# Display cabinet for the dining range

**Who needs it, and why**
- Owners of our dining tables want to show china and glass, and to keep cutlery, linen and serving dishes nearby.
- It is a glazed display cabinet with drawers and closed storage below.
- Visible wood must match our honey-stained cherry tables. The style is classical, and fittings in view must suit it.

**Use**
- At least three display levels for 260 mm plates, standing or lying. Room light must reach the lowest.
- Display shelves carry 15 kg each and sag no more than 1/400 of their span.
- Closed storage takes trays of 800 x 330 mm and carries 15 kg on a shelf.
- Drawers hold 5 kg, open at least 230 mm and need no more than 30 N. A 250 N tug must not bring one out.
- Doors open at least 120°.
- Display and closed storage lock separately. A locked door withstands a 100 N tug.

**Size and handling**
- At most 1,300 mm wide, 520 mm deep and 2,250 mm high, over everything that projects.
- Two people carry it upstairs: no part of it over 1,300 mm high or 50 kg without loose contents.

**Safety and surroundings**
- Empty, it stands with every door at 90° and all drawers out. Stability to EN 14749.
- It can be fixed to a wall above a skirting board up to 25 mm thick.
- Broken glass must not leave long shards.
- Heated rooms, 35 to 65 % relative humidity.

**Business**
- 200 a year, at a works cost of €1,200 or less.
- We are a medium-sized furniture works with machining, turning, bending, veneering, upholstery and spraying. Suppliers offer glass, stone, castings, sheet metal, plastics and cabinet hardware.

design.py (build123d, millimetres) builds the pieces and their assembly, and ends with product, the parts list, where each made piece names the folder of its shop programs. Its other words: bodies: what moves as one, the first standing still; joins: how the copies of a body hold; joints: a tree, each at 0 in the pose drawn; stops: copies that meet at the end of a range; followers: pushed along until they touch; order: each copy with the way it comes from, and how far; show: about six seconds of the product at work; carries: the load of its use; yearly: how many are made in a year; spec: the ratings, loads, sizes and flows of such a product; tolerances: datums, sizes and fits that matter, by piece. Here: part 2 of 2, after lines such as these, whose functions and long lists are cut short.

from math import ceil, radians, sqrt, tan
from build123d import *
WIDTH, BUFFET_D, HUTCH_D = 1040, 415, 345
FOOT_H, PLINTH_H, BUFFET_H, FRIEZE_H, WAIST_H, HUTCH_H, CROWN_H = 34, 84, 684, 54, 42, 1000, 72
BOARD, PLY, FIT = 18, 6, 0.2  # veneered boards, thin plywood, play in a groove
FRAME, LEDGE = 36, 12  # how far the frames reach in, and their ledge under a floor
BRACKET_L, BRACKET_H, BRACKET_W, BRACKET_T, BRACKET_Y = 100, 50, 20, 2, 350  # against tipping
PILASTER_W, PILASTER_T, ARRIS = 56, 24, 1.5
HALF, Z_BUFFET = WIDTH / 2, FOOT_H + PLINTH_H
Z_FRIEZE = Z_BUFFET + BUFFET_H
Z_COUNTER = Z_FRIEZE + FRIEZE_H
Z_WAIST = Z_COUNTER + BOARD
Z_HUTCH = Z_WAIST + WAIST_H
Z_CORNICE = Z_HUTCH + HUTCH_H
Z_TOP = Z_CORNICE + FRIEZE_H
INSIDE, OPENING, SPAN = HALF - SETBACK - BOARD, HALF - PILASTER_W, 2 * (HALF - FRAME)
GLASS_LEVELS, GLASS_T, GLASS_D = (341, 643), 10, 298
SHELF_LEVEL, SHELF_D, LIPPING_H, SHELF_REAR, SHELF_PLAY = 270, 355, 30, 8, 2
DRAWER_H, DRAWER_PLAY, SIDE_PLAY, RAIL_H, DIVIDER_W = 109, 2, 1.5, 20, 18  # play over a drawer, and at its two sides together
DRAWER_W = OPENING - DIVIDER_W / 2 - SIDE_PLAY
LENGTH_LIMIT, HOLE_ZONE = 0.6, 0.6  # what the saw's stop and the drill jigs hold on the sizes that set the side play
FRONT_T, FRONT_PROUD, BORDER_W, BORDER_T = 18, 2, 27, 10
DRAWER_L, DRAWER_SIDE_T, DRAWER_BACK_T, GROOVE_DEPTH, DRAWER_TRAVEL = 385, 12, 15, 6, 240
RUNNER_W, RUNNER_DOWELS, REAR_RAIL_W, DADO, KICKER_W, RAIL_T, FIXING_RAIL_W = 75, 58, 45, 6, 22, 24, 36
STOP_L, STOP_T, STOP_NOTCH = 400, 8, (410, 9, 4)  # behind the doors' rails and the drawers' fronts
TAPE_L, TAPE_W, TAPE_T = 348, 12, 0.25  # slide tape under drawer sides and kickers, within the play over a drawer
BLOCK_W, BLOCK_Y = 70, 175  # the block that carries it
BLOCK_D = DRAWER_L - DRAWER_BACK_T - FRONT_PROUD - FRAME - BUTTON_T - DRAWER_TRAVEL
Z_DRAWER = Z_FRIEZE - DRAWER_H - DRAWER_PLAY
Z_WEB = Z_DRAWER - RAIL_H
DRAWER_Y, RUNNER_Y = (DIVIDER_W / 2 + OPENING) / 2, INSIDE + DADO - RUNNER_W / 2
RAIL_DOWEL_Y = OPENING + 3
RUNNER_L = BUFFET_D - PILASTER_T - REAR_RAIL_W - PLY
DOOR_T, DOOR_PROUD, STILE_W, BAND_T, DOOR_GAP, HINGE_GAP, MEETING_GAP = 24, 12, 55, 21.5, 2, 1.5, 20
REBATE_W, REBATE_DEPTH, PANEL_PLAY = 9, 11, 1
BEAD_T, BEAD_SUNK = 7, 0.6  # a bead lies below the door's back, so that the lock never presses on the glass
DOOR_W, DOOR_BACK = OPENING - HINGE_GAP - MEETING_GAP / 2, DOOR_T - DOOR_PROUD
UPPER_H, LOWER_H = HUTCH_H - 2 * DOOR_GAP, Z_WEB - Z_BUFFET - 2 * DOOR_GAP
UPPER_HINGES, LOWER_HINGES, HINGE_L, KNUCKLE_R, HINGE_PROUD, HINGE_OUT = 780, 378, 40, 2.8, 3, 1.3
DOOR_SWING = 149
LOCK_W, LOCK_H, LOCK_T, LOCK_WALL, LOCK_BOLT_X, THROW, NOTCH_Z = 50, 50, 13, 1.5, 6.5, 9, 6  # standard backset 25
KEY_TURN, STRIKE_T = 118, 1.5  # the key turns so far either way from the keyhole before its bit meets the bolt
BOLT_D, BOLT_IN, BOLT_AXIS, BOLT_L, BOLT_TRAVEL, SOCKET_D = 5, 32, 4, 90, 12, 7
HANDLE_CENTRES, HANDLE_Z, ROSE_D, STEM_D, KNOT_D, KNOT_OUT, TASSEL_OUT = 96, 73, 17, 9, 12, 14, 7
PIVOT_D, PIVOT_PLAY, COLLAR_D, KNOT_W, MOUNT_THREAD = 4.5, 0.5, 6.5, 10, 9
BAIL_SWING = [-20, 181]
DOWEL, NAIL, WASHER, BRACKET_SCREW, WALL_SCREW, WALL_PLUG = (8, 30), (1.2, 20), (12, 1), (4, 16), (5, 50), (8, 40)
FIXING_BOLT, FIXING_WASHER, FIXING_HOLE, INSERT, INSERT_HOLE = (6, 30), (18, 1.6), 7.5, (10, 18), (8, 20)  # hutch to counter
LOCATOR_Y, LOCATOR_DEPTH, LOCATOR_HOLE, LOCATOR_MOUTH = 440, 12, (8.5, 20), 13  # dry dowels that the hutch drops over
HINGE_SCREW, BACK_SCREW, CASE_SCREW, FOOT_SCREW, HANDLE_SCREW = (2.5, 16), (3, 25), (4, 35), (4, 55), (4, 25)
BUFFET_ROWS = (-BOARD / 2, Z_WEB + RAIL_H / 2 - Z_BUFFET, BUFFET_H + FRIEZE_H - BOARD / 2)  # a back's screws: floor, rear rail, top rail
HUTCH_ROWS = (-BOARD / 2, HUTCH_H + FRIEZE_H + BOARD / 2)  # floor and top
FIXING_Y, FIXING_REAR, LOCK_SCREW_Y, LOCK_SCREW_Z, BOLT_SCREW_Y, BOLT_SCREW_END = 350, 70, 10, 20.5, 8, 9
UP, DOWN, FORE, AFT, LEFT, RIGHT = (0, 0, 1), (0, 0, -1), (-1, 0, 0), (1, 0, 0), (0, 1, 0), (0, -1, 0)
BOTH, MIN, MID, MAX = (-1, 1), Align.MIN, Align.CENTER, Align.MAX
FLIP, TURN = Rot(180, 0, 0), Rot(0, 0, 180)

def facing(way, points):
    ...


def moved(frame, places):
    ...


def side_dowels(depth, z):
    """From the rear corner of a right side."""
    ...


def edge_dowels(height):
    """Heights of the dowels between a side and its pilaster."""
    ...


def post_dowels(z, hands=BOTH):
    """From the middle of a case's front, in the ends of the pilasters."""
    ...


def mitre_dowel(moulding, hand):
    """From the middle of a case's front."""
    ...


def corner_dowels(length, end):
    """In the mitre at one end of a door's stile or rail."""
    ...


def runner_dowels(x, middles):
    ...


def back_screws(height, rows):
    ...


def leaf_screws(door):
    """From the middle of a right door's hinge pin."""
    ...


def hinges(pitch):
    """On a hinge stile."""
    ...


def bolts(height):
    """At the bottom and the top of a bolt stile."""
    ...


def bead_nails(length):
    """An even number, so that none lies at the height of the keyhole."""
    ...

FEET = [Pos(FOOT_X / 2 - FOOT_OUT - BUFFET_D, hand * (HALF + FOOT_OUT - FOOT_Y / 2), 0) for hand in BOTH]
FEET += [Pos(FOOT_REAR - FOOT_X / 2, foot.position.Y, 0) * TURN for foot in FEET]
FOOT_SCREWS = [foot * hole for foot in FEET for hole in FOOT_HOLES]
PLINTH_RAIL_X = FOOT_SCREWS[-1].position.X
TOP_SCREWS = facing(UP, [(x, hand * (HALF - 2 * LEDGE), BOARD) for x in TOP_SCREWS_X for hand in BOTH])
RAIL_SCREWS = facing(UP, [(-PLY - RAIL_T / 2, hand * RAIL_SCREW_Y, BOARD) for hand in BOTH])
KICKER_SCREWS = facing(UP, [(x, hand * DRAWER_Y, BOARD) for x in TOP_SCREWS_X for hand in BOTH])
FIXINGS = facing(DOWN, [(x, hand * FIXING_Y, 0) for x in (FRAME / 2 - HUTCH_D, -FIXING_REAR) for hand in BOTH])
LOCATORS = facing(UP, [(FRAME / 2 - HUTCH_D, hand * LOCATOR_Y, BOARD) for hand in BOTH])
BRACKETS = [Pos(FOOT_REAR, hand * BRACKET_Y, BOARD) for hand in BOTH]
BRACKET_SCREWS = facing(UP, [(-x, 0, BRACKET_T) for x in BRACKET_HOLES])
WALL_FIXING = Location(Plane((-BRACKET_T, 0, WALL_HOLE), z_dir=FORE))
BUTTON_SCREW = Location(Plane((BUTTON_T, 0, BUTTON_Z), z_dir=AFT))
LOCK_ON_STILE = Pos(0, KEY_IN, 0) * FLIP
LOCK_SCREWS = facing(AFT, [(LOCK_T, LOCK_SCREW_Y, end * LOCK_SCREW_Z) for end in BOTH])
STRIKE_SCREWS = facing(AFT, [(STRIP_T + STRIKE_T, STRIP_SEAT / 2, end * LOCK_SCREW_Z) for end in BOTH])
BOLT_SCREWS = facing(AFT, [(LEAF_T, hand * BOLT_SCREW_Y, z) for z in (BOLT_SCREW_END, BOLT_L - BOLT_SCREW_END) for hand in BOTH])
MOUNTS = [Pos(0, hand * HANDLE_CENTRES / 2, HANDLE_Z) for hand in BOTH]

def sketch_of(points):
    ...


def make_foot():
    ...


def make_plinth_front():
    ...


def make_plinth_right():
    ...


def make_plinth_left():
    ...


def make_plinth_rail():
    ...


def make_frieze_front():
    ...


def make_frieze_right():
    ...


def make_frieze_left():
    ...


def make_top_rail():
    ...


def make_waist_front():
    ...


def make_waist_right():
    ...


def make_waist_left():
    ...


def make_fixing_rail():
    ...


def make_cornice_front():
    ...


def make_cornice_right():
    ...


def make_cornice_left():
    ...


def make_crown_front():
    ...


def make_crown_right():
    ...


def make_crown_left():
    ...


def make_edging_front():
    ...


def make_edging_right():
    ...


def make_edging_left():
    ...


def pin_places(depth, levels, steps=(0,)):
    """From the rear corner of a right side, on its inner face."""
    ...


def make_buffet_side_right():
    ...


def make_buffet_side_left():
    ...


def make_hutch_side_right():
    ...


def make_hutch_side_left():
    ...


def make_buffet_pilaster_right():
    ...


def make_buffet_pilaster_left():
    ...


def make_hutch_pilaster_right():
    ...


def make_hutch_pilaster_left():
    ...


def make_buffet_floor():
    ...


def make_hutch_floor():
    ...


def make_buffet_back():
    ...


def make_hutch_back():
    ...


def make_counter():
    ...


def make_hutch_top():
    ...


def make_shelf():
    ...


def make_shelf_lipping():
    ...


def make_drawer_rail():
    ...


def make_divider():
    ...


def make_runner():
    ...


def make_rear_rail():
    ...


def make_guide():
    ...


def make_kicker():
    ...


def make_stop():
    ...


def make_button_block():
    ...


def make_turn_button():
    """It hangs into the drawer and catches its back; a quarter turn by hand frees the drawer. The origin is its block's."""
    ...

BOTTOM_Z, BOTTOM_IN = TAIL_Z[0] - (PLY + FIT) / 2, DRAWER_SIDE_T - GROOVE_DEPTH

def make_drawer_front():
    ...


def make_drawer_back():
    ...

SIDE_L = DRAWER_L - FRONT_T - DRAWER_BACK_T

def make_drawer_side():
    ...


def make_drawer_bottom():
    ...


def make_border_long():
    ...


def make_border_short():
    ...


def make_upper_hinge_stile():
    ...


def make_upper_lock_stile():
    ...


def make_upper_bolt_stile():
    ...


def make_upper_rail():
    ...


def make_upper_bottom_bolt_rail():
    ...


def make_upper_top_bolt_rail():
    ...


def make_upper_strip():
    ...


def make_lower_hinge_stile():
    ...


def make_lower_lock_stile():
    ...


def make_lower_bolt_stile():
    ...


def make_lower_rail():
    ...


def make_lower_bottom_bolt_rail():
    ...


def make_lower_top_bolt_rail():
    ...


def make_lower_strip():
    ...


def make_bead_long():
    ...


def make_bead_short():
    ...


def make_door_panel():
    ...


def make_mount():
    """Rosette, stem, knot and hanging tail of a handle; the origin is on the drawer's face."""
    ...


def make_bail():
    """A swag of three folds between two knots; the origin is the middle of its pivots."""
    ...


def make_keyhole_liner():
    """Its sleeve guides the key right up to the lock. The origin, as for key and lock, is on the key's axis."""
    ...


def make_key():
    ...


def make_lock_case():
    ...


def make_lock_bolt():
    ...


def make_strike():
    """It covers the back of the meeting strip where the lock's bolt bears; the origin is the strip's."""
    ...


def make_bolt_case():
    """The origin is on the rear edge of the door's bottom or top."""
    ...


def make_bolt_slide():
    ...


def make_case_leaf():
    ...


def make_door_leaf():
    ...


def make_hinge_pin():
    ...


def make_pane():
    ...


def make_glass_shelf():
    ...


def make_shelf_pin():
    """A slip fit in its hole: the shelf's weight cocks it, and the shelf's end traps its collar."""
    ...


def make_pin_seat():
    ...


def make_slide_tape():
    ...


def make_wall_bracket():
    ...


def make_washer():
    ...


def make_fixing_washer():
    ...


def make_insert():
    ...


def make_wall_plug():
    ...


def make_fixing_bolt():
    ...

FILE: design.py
def make_dowel():  # its flutes leave room for the glue
    with BuildPart() as dowel:
        Cylinder(DOWEL[0] / 2, DOWEL[1])
    return dowel.part

def make_nail():
    with BuildPart() as nail:
        Cylinder(NAIL[0] / 2, NAIL[1], align=(MID, MID, MAX))
        Cylinder(NAIL[0], 0.5, align=(MID, MID, MIN))
    return nail.part


def make_wood_screw(d, length):
    with BuildPart() as screw:
        revolve(Plane.XZ * sketch_of([(0, 0), (d, 0), (d / 2, -d / 2), (d / 2, 1.2 * d - length), (0.1, -length), (0, -length)]), Axis.Z)
    return screw.part


def make_round_head_screw(d, length):
    with BuildPart() as screw:
        shank = [(d / 2, 0), (d / 2, 1.2 * d - length), (0.1, -length), (0, -length)]
        revolve(Plane.XZ * sketch_of([(0, 0.7 * d), (d, 0, 0.2 * d), *shank]), Axis.Z)
    return screw.part


def make_handle_screw():
    d, length = HANDLE_SCREW
    with BuildPart() as screw:
        revolve(Plane.XZ * sketch_of([(0, 3.1), (2.4, 3.1), (d, 1.3, 0.3), (d, 0), (d / 2, 0), (d / 2, -length), (0, -length)]), Axis.Z)
    return screw.part


# Assembly. Each step also notes its joins, its joints and the places of the copies that it brings.

PLACES, JOINS, BODIES, JOINTS, STOPS, FOLLOWERS = {}, [], {"case": []}, [], [], []
HANDS = {-1: "right", 1: "left"}


def copies(piece, places):
    known = PLACES.setdefault(piece, [])
    known += places
    return [f"{piece}-{k + 1}" for k in range(len(known) - len(places), len(known))]


def one(piece, place):
    return copies(piece, [place])[0]


def lengths(frame):
    return [f"{frame} {word}-1" for word in ("front", "right", "left")]


def along(places):
    return tuple(places[0].z_axis.direction)


def put(names, way=None, travel=40, **more):
    step = {"put": [names] if isinstance(names, str) else names} | more
    return step | {"from": way, "travel": travel} if way else step


def group(name, steps, way, travel=80, **more):
    return [{"group": name, "steps": steps}, put("@" + name, way, travel, **more)]


def within(steps):
    return [name for step in steps for name in (within(step["steps"]) if "group" in step else step["put"]) if name[0] != "@"]


def glued(name, others, way, travel=40):
    JOINS.extend([name, other, "glue"] for other in others)
    return put(name, way, travel)


def dowels(first, second, places):
    names = copies("Dowel", places)
    JOINS.append([first, second, "glue"])
    JOINS.extend([name, piece, "glue"] for name in names for piece in (first, second))
    return put(names, along(places))


def screws(screw, places):
    return put(copies("Screw {}x{}".format(*screw), places), along(places), screw[1] + 2)


def joint(name, kind, on, names, place, axis, span, **more):
    BODIES[name] = names
    JOINTS.append({"name": name, "type": kind, "on": on, "moves": name, "at": tuple(place.position), "axis": axis}
                  | ({"range": span} if span else {}) | more)


def frame_steps(frame, depth, z):
    steps = [put(f"{frame} front-1")]
    for hand, word in HANDS.items():
        mitre = moved(Pos(-depth, 0, z), mitre_dowel(frame, hand))
        steps += [dowels(f"{frame} front-1", f"{frame} {word}-1", mitre), put(f"{frame} {word}-1", along(mitre), 80)]
    return steps


def side_steps(case, hand, depth, height, z):
    side, post = f"{case} side {HANDS[hand]}-1", f"{case} pilaster {HANDS[hand]}-1"
    row = [(PILASTER_T - depth, hand * (INSIDE + BOARD / 2), z + up) for up in edge_dowels(height)]
    return [put(side), dowels(side, post, facing(FORE, row)), put(post, FORE)]


def upright_dowels(case, frame, depth, z):
    """Between a frame and the ends of the sides and pilasters."""
    steps = []
    for hand, word in HANDS.items():
        side = [(x, hand * (HALF - y), z) for x, y, _ in side_dowels(depth, z)]
        post = [(x - depth, y, z) for x, y, _ in post_dowels(z, [hand])]
        steps += [dowels(f"{frame} {word}-1", f"{case} side {word}-1", facing(UP, side)),
                  dowels(f"{frame} front-1", f"{case} pilaster {word}-1", facing(UP, post))]
    return steps


def back_steps(case, height, rows, z):
    return [put(f"{case} back-1", AFT), screws(BACK_SCREW, moved(Pos(0, 0, z), back_screws(height, rows)))]


def pin_steps(shelf, case, depth, level, z):
    steps = []
    for hand, word in HANDS.items():
        for place in facing((0, -hand, 0), [(x, hand * (HALF - y), z + up) for x, y, up in pin_places(depth, [level])]):
            pin, seat = one("Shelf pin", place), one("Pin seat", place)
            JOINS.append([shelf, seat, "rests"])
            steps.append(put([pin, seat], path=[[0, -hand * 60, 0], [-depth - 20, 0, 0]]))
    return steps


def web_steps():
    """The buffet's sides, joined by the frame that carries the drawers."""
    web = Pos(-BUFFET_D, 0, Z_WEB)
    right_end, left_end = (moved(web, facing(LEFT, [(PILASTER_T / 2, hand * RAIL_DOWEL_Y, RAIL_H / 2)])) for hand in BOTH)
    steps = side_steps("Buffet", -1, BUFFET_D, BUFFET_H, Z_BUFFET)
    steps += [dowels("Buffet pilaster right-1", "Drawer rail-1", right_end), put("Drawer rail-1", LEFT),
              dowels("Drawer rail-1", "Buffet pilaster left-1", left_end),
              *group("left buffet side", side_steps("Buffet", 1, BUFFET_D, BUFFET_H, Z_BUFFET), LEFT)]
    for k, hand in enumerate((-1, 0, 1), 1):
        runner, housing = f"Runner-{k}", [f"Buffet side {HANDS[hand]}-1"] if hand else []
        for place in moved(web, facing(AFT, runner_dowels(PILASTER_T, [hand * RUNNER_Y]))):
            ahead = "Drawer rail-1" if abs(place.position.Y) < OPENING else f"Buffet pilaster {HANDS[hand]}-1"
            steps.append(dowels(ahead, runner, [place]))
        steps += [glued(runner, housing, AFT, BUFFET_D), glued(f"Guide-{k}", [runner], UP),
                  dowels(runner, "Rear rail-1", moved(web, facing(AFT, runner_dowels(PILASTER_T + RUNNER_L, [hand * RUNNER_Y]))))]
    steps += [glued("Rear rail-1", ["Buffet side right-1", "Buffet side left-1"], AFT, 60),
              dowels("Drawer rail-1", "Divider-1", [web * Pos(PILASTER_T / 2, 0, RAIL_H)]), put("Divider-1", UP)]
    stops = copies("Stop", [web * Pos(FRONT_T - FRONT_PROUD, hand * DRAWER_Y, RAIL_H) for hand in BOTH])
    return steps + [glued(stop, ["Drawer rail-1"], UP) for stop in stops]

def button_steps(hand):
    """The screw is tightened until the button stays where it is turned."""
    place = Pos(FRAME + BLOCK_D - BUFFET_D, hand * BLOCK_Y, Z_FRIEZE)
    block, button, screw = one("Button block", place), one("Turn button", place), screws(CASE_SCREW, [place * BUTTON_SCREW])
    JOINS.append([block, "Counter-1", "glue"])
    joint(f"{HANDS[hand]} button", "hinge", "case", [button], place * BUTTON_SCREW, AFT, None, holds_by=[button, block])
    return [glued(block, ["Frieze front-1"], AFT), put(button, AFT), screw]


def buffet_steps():
    top = Pos(0, 0, Z_COUNTER)
    under = [[f"Plinth {word}-1", across] for across in ("Plinth front-1", "Plinth rail-1") for word in HANDS.values()]
    counter = [put("Counter-1"), *[glued(name, ["Counter-1"], way) for name, way in zip(lengths("Edging"), (FORE, RIGHT, LEFT))],
               put(["Kicker-1", "Kicker-2"], DOWN), put("Top rail-1", DOWN), screws(CASE_SCREW, moved(top, KICKER_SCREWS + RAIL_SCREWS))]
    for k, hand in enumerate(BOTH, 1):
        tape = one("Slide tape", Pos(-PLY - RAIL_T, hand * DRAWER_Y, Z_FRIEZE - TAPE_T))
        counter.append(glued(tape, [f"Kicker-{k}"], DOWN))
    JOINS.extend(["Counter-1", name, "glue"] for name in lengths("Frieze"))
    JOINS.extend(["Edging front-1", f"Edging {word}-1", "glue"] for word in HANDS.values())
    JOINS.extend(["Top rail-1", name, "glue"] for name in lengths("Frieze")[1:])
    locators = copies("Dowel", moved(top * Pos(0, 0, DOWEL[1] / 2 - LOCATOR_DEPTH), LOCATORS))
    return [*frame_steps("Plinth", BUFFET_D, FOOT_H),
            glued("Buffet floor-1", lengths("Plinth"), UP),
            glued("Plinth rail-1", ["Buffet floor-1", *lengths("Plinth")[1:]], DOWN, 80),
            *[glued(f"Foot-{k}", pair, DOWN) for k, pair in enumerate(under, 1)], screws(FOOT_SCREW, FOOT_SCREWS),
            *upright_dowels("Buffet", "Plinth", BUFFET_D, Z_BUFFET),
            *group("buffet body", web_steps(), UP),
            *upright_dowels("Buffet", "Frieze", BUFFET_D, Z_FRIEZE),
            dowels("Divider-1", "Frieze front-1", [Pos(PILASTER_T / 2 - BUFFET_D, 0, Z_FRIEZE)]),
            *group("frieze", frame_steps("Frieze", BUFFET_D, Z_FRIEZE), UP),
            *button_steps(-1), *button_steps(1),
            *group("counter", counter, UP), screws(CASE_SCREW, moved(top, TOP_SCREWS)),
            *[glued(name, ["Counter-1"], UP) for name in locators],
            *pin_steps("Shelf-1", "Buffet", BUFFET_D, SHELF_LEVEL, Z_BUFFET),
            *group("shelf", [put("Shelf-1"), glued("Shelf lipping-1", ["Shelf-1"], FORE)], None, path=[[0, 0, 20], [BUFFET_D, 0, 0]]),
            *back_steps("Buffet", BUFFET_H, BUFFET_ROWS, Z_BUFFET)]


def hutch_steps():
    brackets = moved(Pos(0, 0, Z_TOP), BRACKETS)
    JOINS.extend(["Hutch top-1", name, "glue"] for name in lengths("Cornice") + lengths("Crown"))
    JOINS.extend([*pair, "glue"] for pair in zip(lengths("Crown"), lengths("Cornice")))
    return [*frame_steps("Waist", HUTCH_D, Z_WAIST),
            glued("Hutch floor-1", lengths("Waist"), UP),
            glued("Fixing rail-1", ["Hutch floor-1", *lengths("Waist")[1:]], DOWN),
            put(copies("Insert", moved(Pos(0, 0, Z_WAIST), FIXINGS)), DOWN),
            *upright_dowels("Hutch", "Waist", HUTCH_D, Z_HUTCH),
            *group("right hutch side", side_steps("Hutch", -1, HUTCH_D, HUTCH_H, Z_HUTCH), UP),
            *group("left hutch side", side_steps("Hutch", 1, HUTCH_D, HUTCH_H, Z_HUTCH), UP),
            *upright_dowels("Hutch", "Cornice", HUTCH_D, Z_CORNICE),
            *group("cornice", frame_steps("Cornice", HUTCH_D, Z_CORNICE), UP),
            put("Hutch top-1", UP), screws(CASE_SCREW, moved(Pos(0, 0, Z_TOP), TOP_SCREWS)),
            *group("crown", frame_steps("Crown", HUTCH_D, Z_TOP), UP),
            *back_steps("Hutch", HUTCH_H, HUTCH_ROWS, Z_HUTCH),
            put(copies("Wall bracket", brackets), UP, CROWN_H),
            screws(BRACKET_SCREW, [bracket * screw for bracket in brackets for screw in BRACKET_SCREWS])]


def site_steps():
    """With the drawers out, the hutch is bolted down through their openings. Then the brackets are slid back against the wall and screwed to it."""
    heads = moved(Pos(0, 0, Z_COUNTER - FIXING_WASHER[1]), FIXINGS)
    way_in = [[0, 0, -DRAWER_H], [-BUFFET_D - 20, 0, 0]]
    wall = [Pos(0, 0, Z_TOP) * bracket * WALL_FIXING for bracket in BRACKETS]
    return [put(copies("Fixing washer", heads), path=way_in), put(copies("Fixing bolt", heads), path=way_in),
            put(copies("Wall plug", moved(Pos(BRACKET_T, 0, 0), wall)), AFT), screws(WALL_SCREW, wall)]


def glass_steps(shelf, level):
    """A glass shelf goes in aslant, is stood on its right pins and laid down on the left ones."""
    tilt = {"at": [0, SHELF_PLAY - INSIDE, Z_HUTCH + level + GLASS_T], "axis": AFT, "angle": 23}
    return [*pin_steps(shelf, "Hutch", HUTCH_D, level, Z_HUTCH), put(shelf, turn=tilt, path=[[0, 38, 0], [0, 0, -60], [-HUTCH_D - 20, 0, 0]])]


def around(width, height):
    """The members of a mitred frame: right upright, upper rail, left upright, lower rail."""
    return [Pos(0, -width / 2, 0), Pos(0, 0, height / 2) * Rot(-90, 0, 0), Pos(0, width / 2, 0) * FLIP, Pos(0, 0, -height / 2) * Rot(90, 0, 0)]


def door_frame_steps(names, places, height, panels):
    """Two halves, each a stile and a rail, close diagonally round the panel, if there is one."""
    hinged, rail, free, other_rail = names
    mitres = [moved(place, corner_dowels(length, 1)) for place, length in zip(places, (height, DOOR_W, height))]
    half = [put(free), dowels(free, other_rail, mitres[2]), put(other_rail, along(mitres[2]), 80)]
    return [put(hinged), dowels(hinged, rail, mitres[0]), put(rail, along(mitres[0]), 80),
            dowels(rail, free, mitres[1]), dowels(hinged, other_rail, moved(places[0], corner_dowels(height, -1))),
            *[glued(panel, names, along(mitres[1])) for panel in panels], *group(f"{free} with its rail", half, along(mitres[1]))]


def glazing_steps(door, places, sill):
    pane = one("Pane", Pos(-BEAD_SUNK - BEAD_T, 0, -PANEL_PLAY) * door)
    JOINS.append([pane, sill, "rests"])  # the beads are pushed against it before they are nailed
    steps = [put(pane, AFT)]
    for place, (bead, length) in zip(moved(Pos(-BEAD_SUNK, 0, 0), places), 2 * [("Bead long", UPPER_H), ("Bead short", DOOR_W)]):
        nails = moved(place, bead_nails(length))
        steps += [put(one(bead, place), AFT), put(copies("Nail", nails), along(nails), NAIL[1] + 2)]
    return steps


def bolt_steps(tier, stile, place, height):
    steps = [glued(one(f"{tier} strip", place), [stile], AFT), put(one("Strike", place), AFT), screws(HINGE_SCREW, moved(place, STRIKE_SCREWS))]
    for bolt, end, way in zip(moved(place, bolts(height)), ("bottom", "top"), (DOWN, UP)):
        barrel, slide = one("Bolt case", bolt), one("Bolt slide", bolt)
        joint(f"{tier.lower()} {end} bolt", "slide", f"{tier.lower()} left door", [slide], bolt, way, [0, BOLT_TRAVEL],
              holds_by=[slide, barrel])  # a friction spring inside the barrel does the holding
        steps += [put([barrel, slide], AFT), screws(HINGE_SCREW, moved(bolt, BOLT_SCREWS))]
    return steps


def lock_steps(tier, stile, place):
    lock, door = place * LOCK_ON_STILE, f"{tier.lower()} right door"
    box, slide, key = one("Lock case", lock), one("Lock bolt", lock), one("Key", lock)
    # The key comes out only with its bit in line with the keyhole, and part-turned it pulls the door open
    joint(f"{tier.lower()} key", "turn-slide", door, [key], lock, FORE, {"slide": [0, 40], "turn": [-KEY_TURN, 360 + KEY_TURN]}, comes_out=True)
    joint(f"{tier.lower()} lock", "slide", door, [slide], lock, LEFT, [0, THROW])
    # The bit also lifts a sprung lever inside the lock, which holds the bolt at either end
    FOLLOWERS.append({"joint": f"{tier.lower()} lock", "between": [slide, key], "pushed": True})
    return [glued(one("Keyhole liner", lock * Pos(-BAND_T, 0, 0)), [stile], FORE), put([box, slide], AFT),
            screws(BACK_SCREW, moved(lock, LOCK_SCREWS)), put(key, FORE, 50)]


def still(steps):
    """The copies that have no joint of their own."""
    return [name for name in within(steps) if not any(name in body for body in BODIES.values())]


def door_steps(tier, case, rails, hand, depth, z, height, pitch):
    """A left door is a right one turned over, with a meeting strip and two bolts in place of the lock."""
    name = f"{tier.lower()} {HANDS[hand]} door"
    door = Pos(DOOR_BACK - depth, hand * (MEETING_GAP + DOOR_W) / 2, z + DOOR_GAP + height / 2) * Rot(90 + 90 * hand, 0, 0)
    places = moved(door, around(DOOR_W, height))
    parts = ("hinge stile", "bottom bolt rail", "bolt stile", "top bolt rail") if hand > 0 else ("hinge stile", "rail", "lock stile", "rail")
    names = [one(f"{tier} {part}", place) for part, place in zip(parts, places)]
    sill, pivots = names[1 if hand > 0 else 3], moved(places[0], hinges(pitch))
    if tier == "Upper":
        steps = door_frame_steps(names, places, height, []) + glazing_steps(door, places, sill)
    else:
        steps = door_frame_steps(names, places, height, [one("Door panel", door * Pos(-REBATE_DEPTH, 0, 0))])
    steps += [put(copies("Door leaf", pivots), (0, hand, 0)),
              screws(HINGE_SCREW, [pivot * screw for pivot in pivots for screw in leaf_screws(door=True)])]
    steps += bolt_steps(tier, names[2], places[2], height) if hand > 0 else lock_steps(tier, names[2], places[2])
    after = {"after": {f"{tier.lower()} right door": 90}} if hand > 0 else {}
    joint(name, "hinge", "case", still(steps), pivots[0], (0, 0, -hand), [0, DOOR_SWING], **after)
    stops = copies("Stop", [Pos(DOOR_BACK - depth, hand * (OPENING - STOP_L / 2), up) for up in (z, z + height + 2 * DOOR_GAP - STOP_T)])
    STOPS.append({"joint": name, "at": 0, "between": [sill, stops[0]]})
    STOPS.append({"joint": name, "at": DOOR_SWING, "between": [names[0], f"{case} pilaster {HANDS[hand]}-1"]})
    leaves, pins = copies("Case leaf", pivots), copies("Hinge pin", [Pos(pivot.position) for pivot in pivots])
    JOINS.extend([*pair, "rests"] for pair in zip(pins, leaves))  # a loose pin hangs by its head
    return [glued(stops[0], rails[:1], UP), glued(stops[1], rails[1:], DOWN), put(leaves, (0, -hand, 0)),
            screws(HINGE_SCREW, [pivot * screw for pivot in pivots for screw in leaf_screws(door=False)]),
            *group(name, steps, FORE), put(pins, UP, HINGE_L + 2)]


def drawer_steps(hand, stop, button):
    name, drawer = f"{HANDS[hand]} drawer", Pos(-BUFFET_D - FRONT_PROUD, hand * DRAWER_Y, Z_DRAWER + TAPE_T)
    middle, pivot = drawer * Pos(FRONT_T + SIDE_L / 2, 0, 0), drawer * Pos(-KNOT_OUT, 0, HANDLE_Z)
    front, rear = one("Drawer front", drawer), one("Drawer back", drawer * Pos(DRAWER_L, 0, 0) * TURN)
    bottom = one("Drawer bottom", middle * Pos(0, 0, BOTTOM_Z))
    steps = [put(front), glued(bottom, [front, rear], AFT), put(rear, AFT)]
    for turn, way in ((Pos(), RIGHT), (TURN, LEFT)):
        side = one("Drawer side", middle * turn * Pos(0, -DRAWER_W / 2, 0))
        tape = one("Slide tape", middle * turn * Pos(TAPE_L / 2, (DRAWER_SIDE_T - DRAWER_W) / 2, -TAPE_T))
        steps += [glued(side, [front, rear, bottom], way), glued(tape, [side], DOWN)]
    for place, border in zip(around(DRAWER_W, DRAWER_H), 2 * ["Border short", "Border long"]):
        steps.append(glued(one(border, drawer * Pos(0, 0, DRAWER_H / 2) * place), [front], FORE))
    mounts, bail = copies("Mount", moved(drawer, MOUNTS)), one("Bail", pivot)
    steps.append(put([bail, *mounts], FORE))
    heads = [drawer * mount * Pos(FRONT_T + WASHER[1], 0, 0) * Rot(0, 90, 0) for mount in MOUNTS]
    handle_screws = copies("Handle screw", heads)
    JOINS.extend([*pair, "glue"] for pair in zip(handle_screws, mounts))  # thread-locking compound
    steps += [put(copies("Washer", heads), AFT), put(handle_screws, AFT, 30)]
    joint(f"{HANDS[hand]} bail", "hinge", name, [bail], pivot, LEFT, BAIL_SWING, holds_by="hand")
    joint(name, "slide", "case", still(steps), drawer, FORE, [0, DRAWER_TRAVEL])
    STOPS.append({"joint": name, "at": 0, "between": [front, stop]})
    STOPS.append({"joint": name, "at": DRAWER_TRAVEL, "between": [rear, button]})
    return group(name, steps, FORE, DRAWER_L + 20)  # its button is turned up while the back passes, and down again


ORDER = buffet_steps() + group("hutch", hutch_steps(), UP) + site_steps()
ORDER += drawer_steps(-1, "Stop-1", "Turn button-1") + drawer_steps(1, "Stop-2", "Turn button-2")
for k, level in enumerate(GLASS_LEVELS, 1):
    ORDER += glass_steps(f"Glass shelf-{k}", level)
for hand in (1, -1):
    ORDER += door_steps("Upper", "Hutch", ["Waist front-1", "Cornice front-1"], hand, HUTCH_D, Z_HUTCH, UPPER_H, UPPER_HINGES)
    ORDER += door_steps("Lower", "Buffet", ["Plinth front-1", "Drawer rail-1"], hand, BUFFET_D, Z_BUFFET, LOWER_H, LOWER_HINGES)


def each(places, piece):
    return [place * piece for place in places]


if __name__ == "__main__":
    assembly = Compound(children=[
        *each(FEET, make_foot()),  # Foot
        Location((-BUFFET_D, 0, FOOT_H)) * make_plinth_front(),  # Plinth front-1
        Location((0, -HALF, FOOT_H)) * make_plinth_right(),  # Plinth right-1
        Location((0, HALF, FOOT_H)) * make_plinth_left(),  # Plinth left-1
        Location((PLINTH_RAIL_X, 0, FOOT_H)) * make_plinth_rail(),  # Plinth rail-1
        Location((-PLY, 0, Z_BUFFET - BOARD)) * make_buffet_floor(),  # Buffet floor-1
        Location((0, -HALF, Z_BUFFET)) * make_buffet_side_right(),  # Buffet side right-1
        Location((0, HALF, Z_BUFFET)) * make_buffet_side_left(),  # Buffet side left-1
        Location((-BUFFET_D, -HALF, Z_BUFFET)) * make_buffet_pilaster_right(),  # Buffet pilaster right-1
        Location((-BUFFET_D, HALF, Z_BUFFET)) * make_buffet_pilaster_left(),  # Buffet pilaster left-1
        Location((0, 0, Z_BUFFET)) * make_buffet_back(),  # Buffet back-1
        Location((-SHELF_REAR, 0, Z_BUFFET + SHELF_LEVEL)) * make_shelf(),  # Shelf-1
        Location((-SHELF_REAR - SHELF_D, 0, Z_BUFFET + SHELF_LEVEL + BOARD - LIPPING_H)) * make_shelf_lipping(),  # Shelf lipping-1
        Location((-BUFFET_D, 0, Z_WEB)) * make_drawer_rail(),  # Drawer rail-1
        Location((-BUFFET_D, 0, Z_DRAWER)) * make_divider(),  # Divider-1
        Location((-PLY, 0, Z_WEB)) * make_rear_rail(),  # Rear rail-1
        *each([Pos(-PLY - REAR_RAIL_W, k * RUNNER_Y, Z_WEB) for k in (-1, 0, 1)], make_runner()),  # Runner
        *each([Pos(-PLY - REAR_RAIL_W, k * 2 * DRAWER_Y, Z_DRAWER) for k in (-1, 0, 1)], make_guide()),  # Guide
        *each([Pos(-PLY - RAIL_T, hand * DRAWER_Y, Z_FRIEZE) for hand in BOTH], make_kicker()),  # Kicker
        Location((-PLY, 0, Z_FRIEZE)) * make_top_rail(),  # Top rail-1
        Location((-BUFFET_D, 0, Z_FRIEZE)) * make_frieze_front(),  # Frieze front-1
        Location((0, -HALF, Z_FRIEZE)) * make_frieze_right(),  # Frieze right-1
        Location((0, HALF, Z_FRIEZE)) * make_frieze_left(),  # Frieze left-1
        Location((0, 0, Z_COUNTER)) * make_counter(),  # Counter-1
        Location((-BUFFET_D, 0, Z_COUNTER)) * make_edging_front(),  # Edging front-1
        Location((0, -HALF, Z_COUNTER)) * make_edging_right(),  # Edging right-1
        Location((0, HALF, Z_COUNTER)) * make_edging_left(),  # Edging left-1
        Location((-HUTCH_D, 0, Z_WAIST)) * make_waist_front(),  # Waist front-1
        Location((0, -HALF, Z_WAIST)) * make_waist_right(),  # Waist right-1
        Location((0, HALF, Z_WAIST)) * make_waist_left(),  # Waist left-1
        Location((-FIXING_REAR, 0, Z_WAIST)) * make_fixing_rail(),  # Fixing rail-1
        Location((-PLY, 0, Z_HUTCH - BOARD)) * make_hutch_floor(),  # Hutch floor-1
        Location((0, -HALF, Z_HUTCH)) * make_hutch_side_right(),  # Hutch side right-1
        Location((0, HALF, Z_HUTCH)) * make_hutch_side_left(),  # Hutch side left-1
        Location((-HUTCH_D, -HALF, Z_HUTCH)) * make_hutch_pilaster_right(),  # Hutch pilaster right-1
        Location((-HUTCH_D, HALF, Z_HUTCH)) * make_hutch_pilaster_left(),  # Hutch pilaster left-1
        Location((0, 0, Z_HUTCH)) * make_hutch_back(),  # Hutch back-1
        Location((-HUTCH_D, 0, Z_CORNICE)) * make_cornice_front(),  # Cornice front-1
        Location((0, -HALF, Z_CORNICE)) * make_cornice_right(),  # Cornice right-1
        Location((0, HALF, Z_CORNICE)) * make_cornice_left(),  # Cornice left-1
        Location((-PLY, 0, Z_TOP)) * make_hutch_top(),  # Hutch top-1
        Location((-HUTCH_D, 0, Z_TOP)) * make_crown_front(),  # Crown front-1

        Location((0, -HALF, Z_TOP)) * make_crown_right(),  # Crown right-1
        Location((0, HALF, Z_TOP)) * make_crown_left(),  # Crown left-1
        *each([Pos(-SHELF_REAR, 0, Z_HUTCH + level) for level in GLASS_LEVELS], make_glass_shelf()),  # Glass shelf
        *each(PLACES["Stop"], make_stop()),  # Stop

        *each(PLACES["Button block"], make_button_block()),  # Button block
        *each(PLACES["Turn button"], make_turn_button()),  # Turn button
        *each(PLACES["Upper hinge stile"], make_upper_hinge_stile()),  # Upper hinge stile
        *each(PLACES["Upper lock stile"], make_upper_lock_stile()),  # Upper lock stile
        *each(PLACES["Upper bolt stile"], make_upper_bolt_stile()),  # Upper bolt stile
        *each(PLACES["Upper rail"], make_upper_rail()),  # Upper rail
        *each(PLACES["Upper bottom bolt rail"], make_upper_bottom_bolt_rail()),  # Upper bottom bolt rail
        *each(PLACES["Upper top bolt rail"], make_upper_top_bolt_rail()),  # Upper top bolt rail
        *each(PLACES["Upper strip"], make_upper_strip()),  # Upper strip
        *each(PLACES["Lower hinge stile"], make_lower_hinge_stile()),  # Lower hinge stile
        *each(PLACES["Lower lock stile"], make_lower_lock_stile()),  # Lower lock stile
        *each(PLACES["Lower bolt stile"], make_lower_bolt_stile()),  # Lower bolt stile
        *each(PLACES["Lower rail"], make_lower_rail()),  # Lower rail
        *each(PLACES["Lower bottom bolt rail"], make_lower_bottom_bolt_rail()),  # Lower bottom bolt rail
        *each(PLACES["Lower top bolt rail"], make_lower_top_bolt_rail()),  # Lower top bolt rail
        *each(PLACES["Lower strip"], make_lower_strip()),  # Lower strip
        *each(PLACES["Pane"], make_pane()),  # Pane
        *each(PLACES["Bead long"], make_bead_long()),  # Bead long
        *each(PLACES["Bead short"], make_bead_short()),  # Bead short
        *each(PLACES["Door panel"], make_door_panel()),  # Door panel
        *each(PLACES["Drawer front"], make_drawer_front()),  # Drawer front
        *each(PLACES["Drawer side"], make_drawer_side()),  # Drawer side
        *each(PLACES["Drawer back"], make_drawer_back()),  # Drawer back
        *each(PLACES["Drawer bottom"], make_drawer_bottom()),  # Drawer bottom
        *each(PLACES["Slide tape"], make_slide_tape()),  # Slide tape
        *each(PLACES["Border long"], make_border_long()),  # Border long
        *each(PLACES["Border short"], make_border_short()),  # Border short
        *each(PLACES["Mount"], make_mount()),  # Mount
        *each(PLACES["Bail"], make_bail()),  # Bail
        *each(PLACES["Key"], make_key()),  # Key
        *each(PLACES["Keyhole liner"], make_keyhole_liner()),  # Keyhole liner
        *each(PLACES["Lock case"], make_lock_case()),  # Lock case
        *each(PLACES["Lock bolt"], make_lock_bolt()),  # Lock bolt
        *each(PLACES["Strike"], make_strike()),  # Strike
        *each(PLACES["Bolt case"], make_bolt_case()),  # Bolt case
        *each(PLACES["Bolt slide"], make_bolt_slide()),  # Bolt slide
        *each(PLACES["Case leaf"], make_case_leaf()),  # Case leaf
        *each(PLACES["Door leaf"], make_door_leaf()),  # Door leaf
        *each(PLACES["Hinge pin"], make_hinge_pin()),  # Hinge pin
        *each(PLACES["Shelf pin"], make_shelf_pin()),  # Shelf pin
        *each(PLACES["Pin seat"], make_pin_seat()),  # Pin seat
        *each(PLACES["Wall bracket"], make_wall_bracket()),  # Wall bracket
        *each(PLACES["Wall plug"], make_wall_plug()),  # Wall plug
        *each(PLACES["Insert"], make_insert()),  # Insert
        *each(PLACES["Fixing bolt"], make_fixing_bolt()),  # Fixing bolt
        *each(PLACES["Fixing washer"], make_fixing_washer()),  # Fixing washer
        *each(PLACES["Dowel"], make_dowel()),  # Dowel
        *each(PLACES["Nail"], make_nail()),  # Nail
        *each(PLACES["Handle screw"], make_handle_screw()),  # Handle screw
        *each(PLACES["Washer"], make_washer()),  # Washer
        *each(PLACES["Screw 2.5x16"], make_wood_screw(*HINGE_SCREW)),  # Screw 2.5x16
        *each(PLACES["Screw 3x25"], make_wood_screw(*BACK_SCREW)),  # Screw 3x25
        *each(PLACES["Screw 4x16"], make_round_head_screw(*BRACKET_SCREW)),  # Screw 4x16
        *each(PLACES["Screw 4x35"], make_wood_screw(*CASE_SCREW)),  # Screw 4x35
        *each(PLACES["Screw 4x55"], make_wood_screw(*FOOT_SCREW)),  # Screw 4x55
        *each(PLACES["Screw 5x50"], make_round_head_screw(*WALL_SCREW)),  # Screw 5x50
    ])

SIDED = ("right", "left")
CHERRY = [*[f"{frame} {word}" for frame in ("Plinth", "Frieze", "Edging", "Waist", "Cornice", "Crown") for word in ("front", *SIDED)],
          *[f"{case} pilaster {word}" for case in ("Buffet", "Hutch") for word in SIDED],
          *[f"{tier} {part}" for tier in ("Upper", "Lower")
            for part in ("hinge stile", "lock stile", "bolt stile", "rail", "bottom bolt rail", "top bolt rail", "strip")],
          "Foot", "Drawer rail", "Divider", "Shelf lipping", "Stop", "Bead long", "Bead short", "Drawer front", "Border long", "Border short"]
VENEERED = [*[f"{case} {part}" for case in ("Buffet", "Hutch") for part in ("side right", "side left", "floor", "back")],
            "Counter", "Hutch top", "Shelf", "Door panel", "Drawer bottom"]  # plywood with a cherry veneer on both faces
BEECH = ["Plinth rail", "Top rail", "Fixing rail", "Rear rail", "Runner", "Guide", "Kicker", "Button block", "Turn button"]
ASH = ["Drawer side", "Drawer back"]  # ash swells no more than the cherry front
STAIN = "#d66e14 cherry"  # honey stain under clear lacquer, sprayed on cases, doors and drawers once they are glued up
HINGE = "cranked loose-pin butt hinge 40 mm, brass"
HANDLE = "swag drawer handle, cast brass, 96 mm centres, M4"
LOCK = "cupboard lock, one lever, backset 25, throw 9, for a 6 mm key"
BOLT = "cabinet barrel bolt 90 mm with friction spring, brass"
SUPPORT = "shelf pin 5 mm with collar and rubber seat"


def thread(male, d, pitch, length, way=DOWN):
    """From a bought part's origin; a negative pitch cuts its own thread."""
    return {"male": male, "d": d, "pitch": pitch, "from": [0, 0, 0], "to": [length * k for k in way]}


def limits(datums, holes=(), length=True):
    """Dowel holes are gauged from the last datum; where that is the piece's right end, so is its length."""
    x, y, z = datums[-1]
    features = [{"at": hole, "d": DOWEL[0], "position": HOLE_ZONE} for hole in holes]
    return {"datums": datums, "features": features + [{"at": (x, -y, z), "place": LENGTH_LIMIT}] * length}


DRAWER_DATUMS = [(1, DRAWER_W / 2 - DRAWER_SIDE_T, 0), (0, 0, DRAWER_H / 2), (1, -DRAWER_W / 2, DRAWER_H / 2)]
TOLERANCES = {
    "Drawer front": limits(DRAWER_DATUMS),
    "Drawer back": limits(DRAWER_DATUMS),
    "Drawer rail": limits([(1, DRAWER_Y, RAIL_H), (PILASTER_T, DRAWER_Y, 1), (1, -OPENING, 1)],
                          [(PILASTER_T / 2, 0, RAIL_H - 1), *runner_dowels(PILASTER_T - 1, [0])]),
    "Rear rail": limits([(0, DRAWER_Y, 1), (-1, DRAWER_Y, RAIL_H), (-1, -INSIDE - DADO, 1)],
                        runner_dowels(1 - REAR_RAIL_W, (-RUNNER_Y, 0, RUNNER_Y))),
    "Frieze front": limits([(1, DRAWER_Y, FRIEZE_H), (FRAME, DRAWER_Y, 1), (PILASTER_T / 2, 0, 1)], post_dowels(1), length=False),
}

product = {
    "name": "Two-part glazed display cabinet",
    "yearly": 200,
    "pieces": {
        **{name: {"folder": name.lower().replace(" ", "_"), "material": material, "finish": finish} for names, material, finish in
           ((CHERRY, "cherry", STAIN), (VENEERED, "plywood", STAIN), (BEECH, "beech", "beech"), (ASH, "ash", "ash")) for name in names},
        "Pane": {"bought": "tempered glass pane 4 mm, bevelled, made to size", "material": "glass", "finish": "clear"},
        "Glass shelf": {"bought": "tempered glass shelf 10 mm, polished edges", "material": "glass", "finish": "clear"},
        **{name: {"bought": f"{HINGE}: {name.lower()}", "material": "brass", "finish": "brass"} for name in ("Case leaf", "Door leaf", "Hinge pin")},
        "Lock case": {"bought": LOCK, "material": "steel", "finish": "blackened steel", "grams": 45},
        "Lock bolt": {"bought": LOCK, "material": "steel", "finish": "zinc steel"},
        "Key": {"bought": "solid brass key with ring bow, sold with the cupboard lock", "material": "brass", "finish": "brass"},
        "Keyhole liner": {"bought": "brass keyhole liner 22 x 11, sleeve 21 long", "material": "brass", "finish": "brass"},
        "Mount": {"bought": HANDLE, "material": "brass", "finish": "brass", "threads": [thread(False, HANDLE_SCREW[0], 0.7, MOUNT_THREAD, FORE)]},
        "Bail": {"bought": HANDLE, "material": "brass", "finish": "brass"},
        "Strike": {"bought": "flat strike plate 50 x 40 x 1.5", "material": "steel", "finish": "blackened steel"},
        **{name: {"bought": BOLT, "material": "brass", "finish": "brass"} for name in ("Bolt case", "Bolt slide")},
        "Shelf pin": {"bought": SUPPORT, "material": "steel", "finish": "brass"},
        "Pin seat": {"bought": SUPPORT, "material": "rubber", "finish": "clear"},
        "Wall bracket": {"bought": "slotted angle bracket 100 x 50 x 20 x 2", "material": "steel", "finish": "zinc steel"},
        "Wall plug": {"bought": "nylon wall plug 8 x 40", "material": "PA6", "finish": "grey plastic"},
        "Slide tape": {"bought": "self-adhesive nylon slide tape 12 x 0.25, cut to 348", "material": "PA6", "finish": "grey plastic"},
        "Insert": {"bought": "screw-in insert for wood, M6 x 18", "material": "steel", "finish": "zinc steel",
                   "threads": [thread(True, INSERT[0], -2.5, INSERT[1]), thread(False, FIXING_BOLT[0], 1, INSERT[1])]},
        "Fixing bolt": {"bought": "ISO4762 M{}x{}".format(*FIXING_BOLT)},
        "Fixing washer": {"bought": "large washer ISO 7093, 6.4 x 18 x 1.6", "material": "steel", "finish": "zinc steel"},
        "Washer": {"bought": "large washer ISO 7093, 4.3 x 12 x 1", "material": "steel", "finish": "zinc steel"},
        "Dowel": {"bought": "fluted beech dowel 8 x 30", "material": "beech", "finish": "beech"},
        "Nail": {"bought": "panel pin nail 1.2 x 20", "material": "steel", "finish": "steel"},
        "Handle screw": {"bought": "ISO7045 M{}x{}".format(*HANDLE_SCREW)},
        **{"Screw {}x{}".format(*size): {"bought": "WOOD {}x{}".format(*size)} for size in (HINGE_SCREW, BACK_SCREW, CASE_SCREW, FOOT_SCREW)},
        **{f"Screw {d}x{length}": {"bought": f"round-head wood screw DIN 7996, {d} x {length}", "material": "steel", "finish": "zinc steel",
                                   "threads": [thread(True, d, -0.45 * d, length)]} for d, length in (BRACKET_SCREW, WALL_SCREW)},
    },
    "bodies": BODIES,
    "joins": JOINS,
    "joints": sorted(JOINTS, key=lambda moving: moving["on"] != "case"),
    "stops": STOPS,
    "followers": FOLLOWERS,
    "order": ORDER,
    "tolerances": TOLERANCES,
    "carries": [{"on": ["Glass shelf-1"], "newtons": 150}, {"on": ["Glass shelf-2"], "newtons": 150}, {"on": ["Shelf-1"], "newtons": 150},
                {"on": ["Counter-1"], "newtons": 300}, {"on": ["Drawer bottom-1"], "newtons": 50}, {"on": ["Drawer bottom-2"], "newtons": 50}],
    "show": [{"move": {"upper key.turn": 360, "lower key.turn": 360}, "seconds": 0.7},
             {"move": {"upper key.turn": 45, "lower key.turn": 45}, "seconds": 0.7},
             {"move": {"upper right door": 105, "lower right door": 105}, "seconds": 1.2},
             {"move": {"upper left door": 105, "lower left door": 105}, "seconds": 1.2},
             {"move": {"right bail": 70, "left bail": 70}, "seconds": 0.5},
             {"move": {"right drawer": DRAWER_TRAVEL, "left drawer": 160}, "seconds": 1.2},
             {"move": {"right bail": 0, "left bail": 0}, "seconds": 0.5}],
    "spec": {"size": [None, None, Z_TOP + CROWN_H],
             "loads": [{"on": "Bail-1", "newtons": 250, "way": FORE}, {"on": "Key-1", "newtons": 100, "way": LEFT}],
             "work": [{"drive": f"{tier} key.turn", "by": "finger", "out": f"{tier} lock", "travel": THROW, "newtons": 10}
                      for tier in ("upper", "lower")]},
}
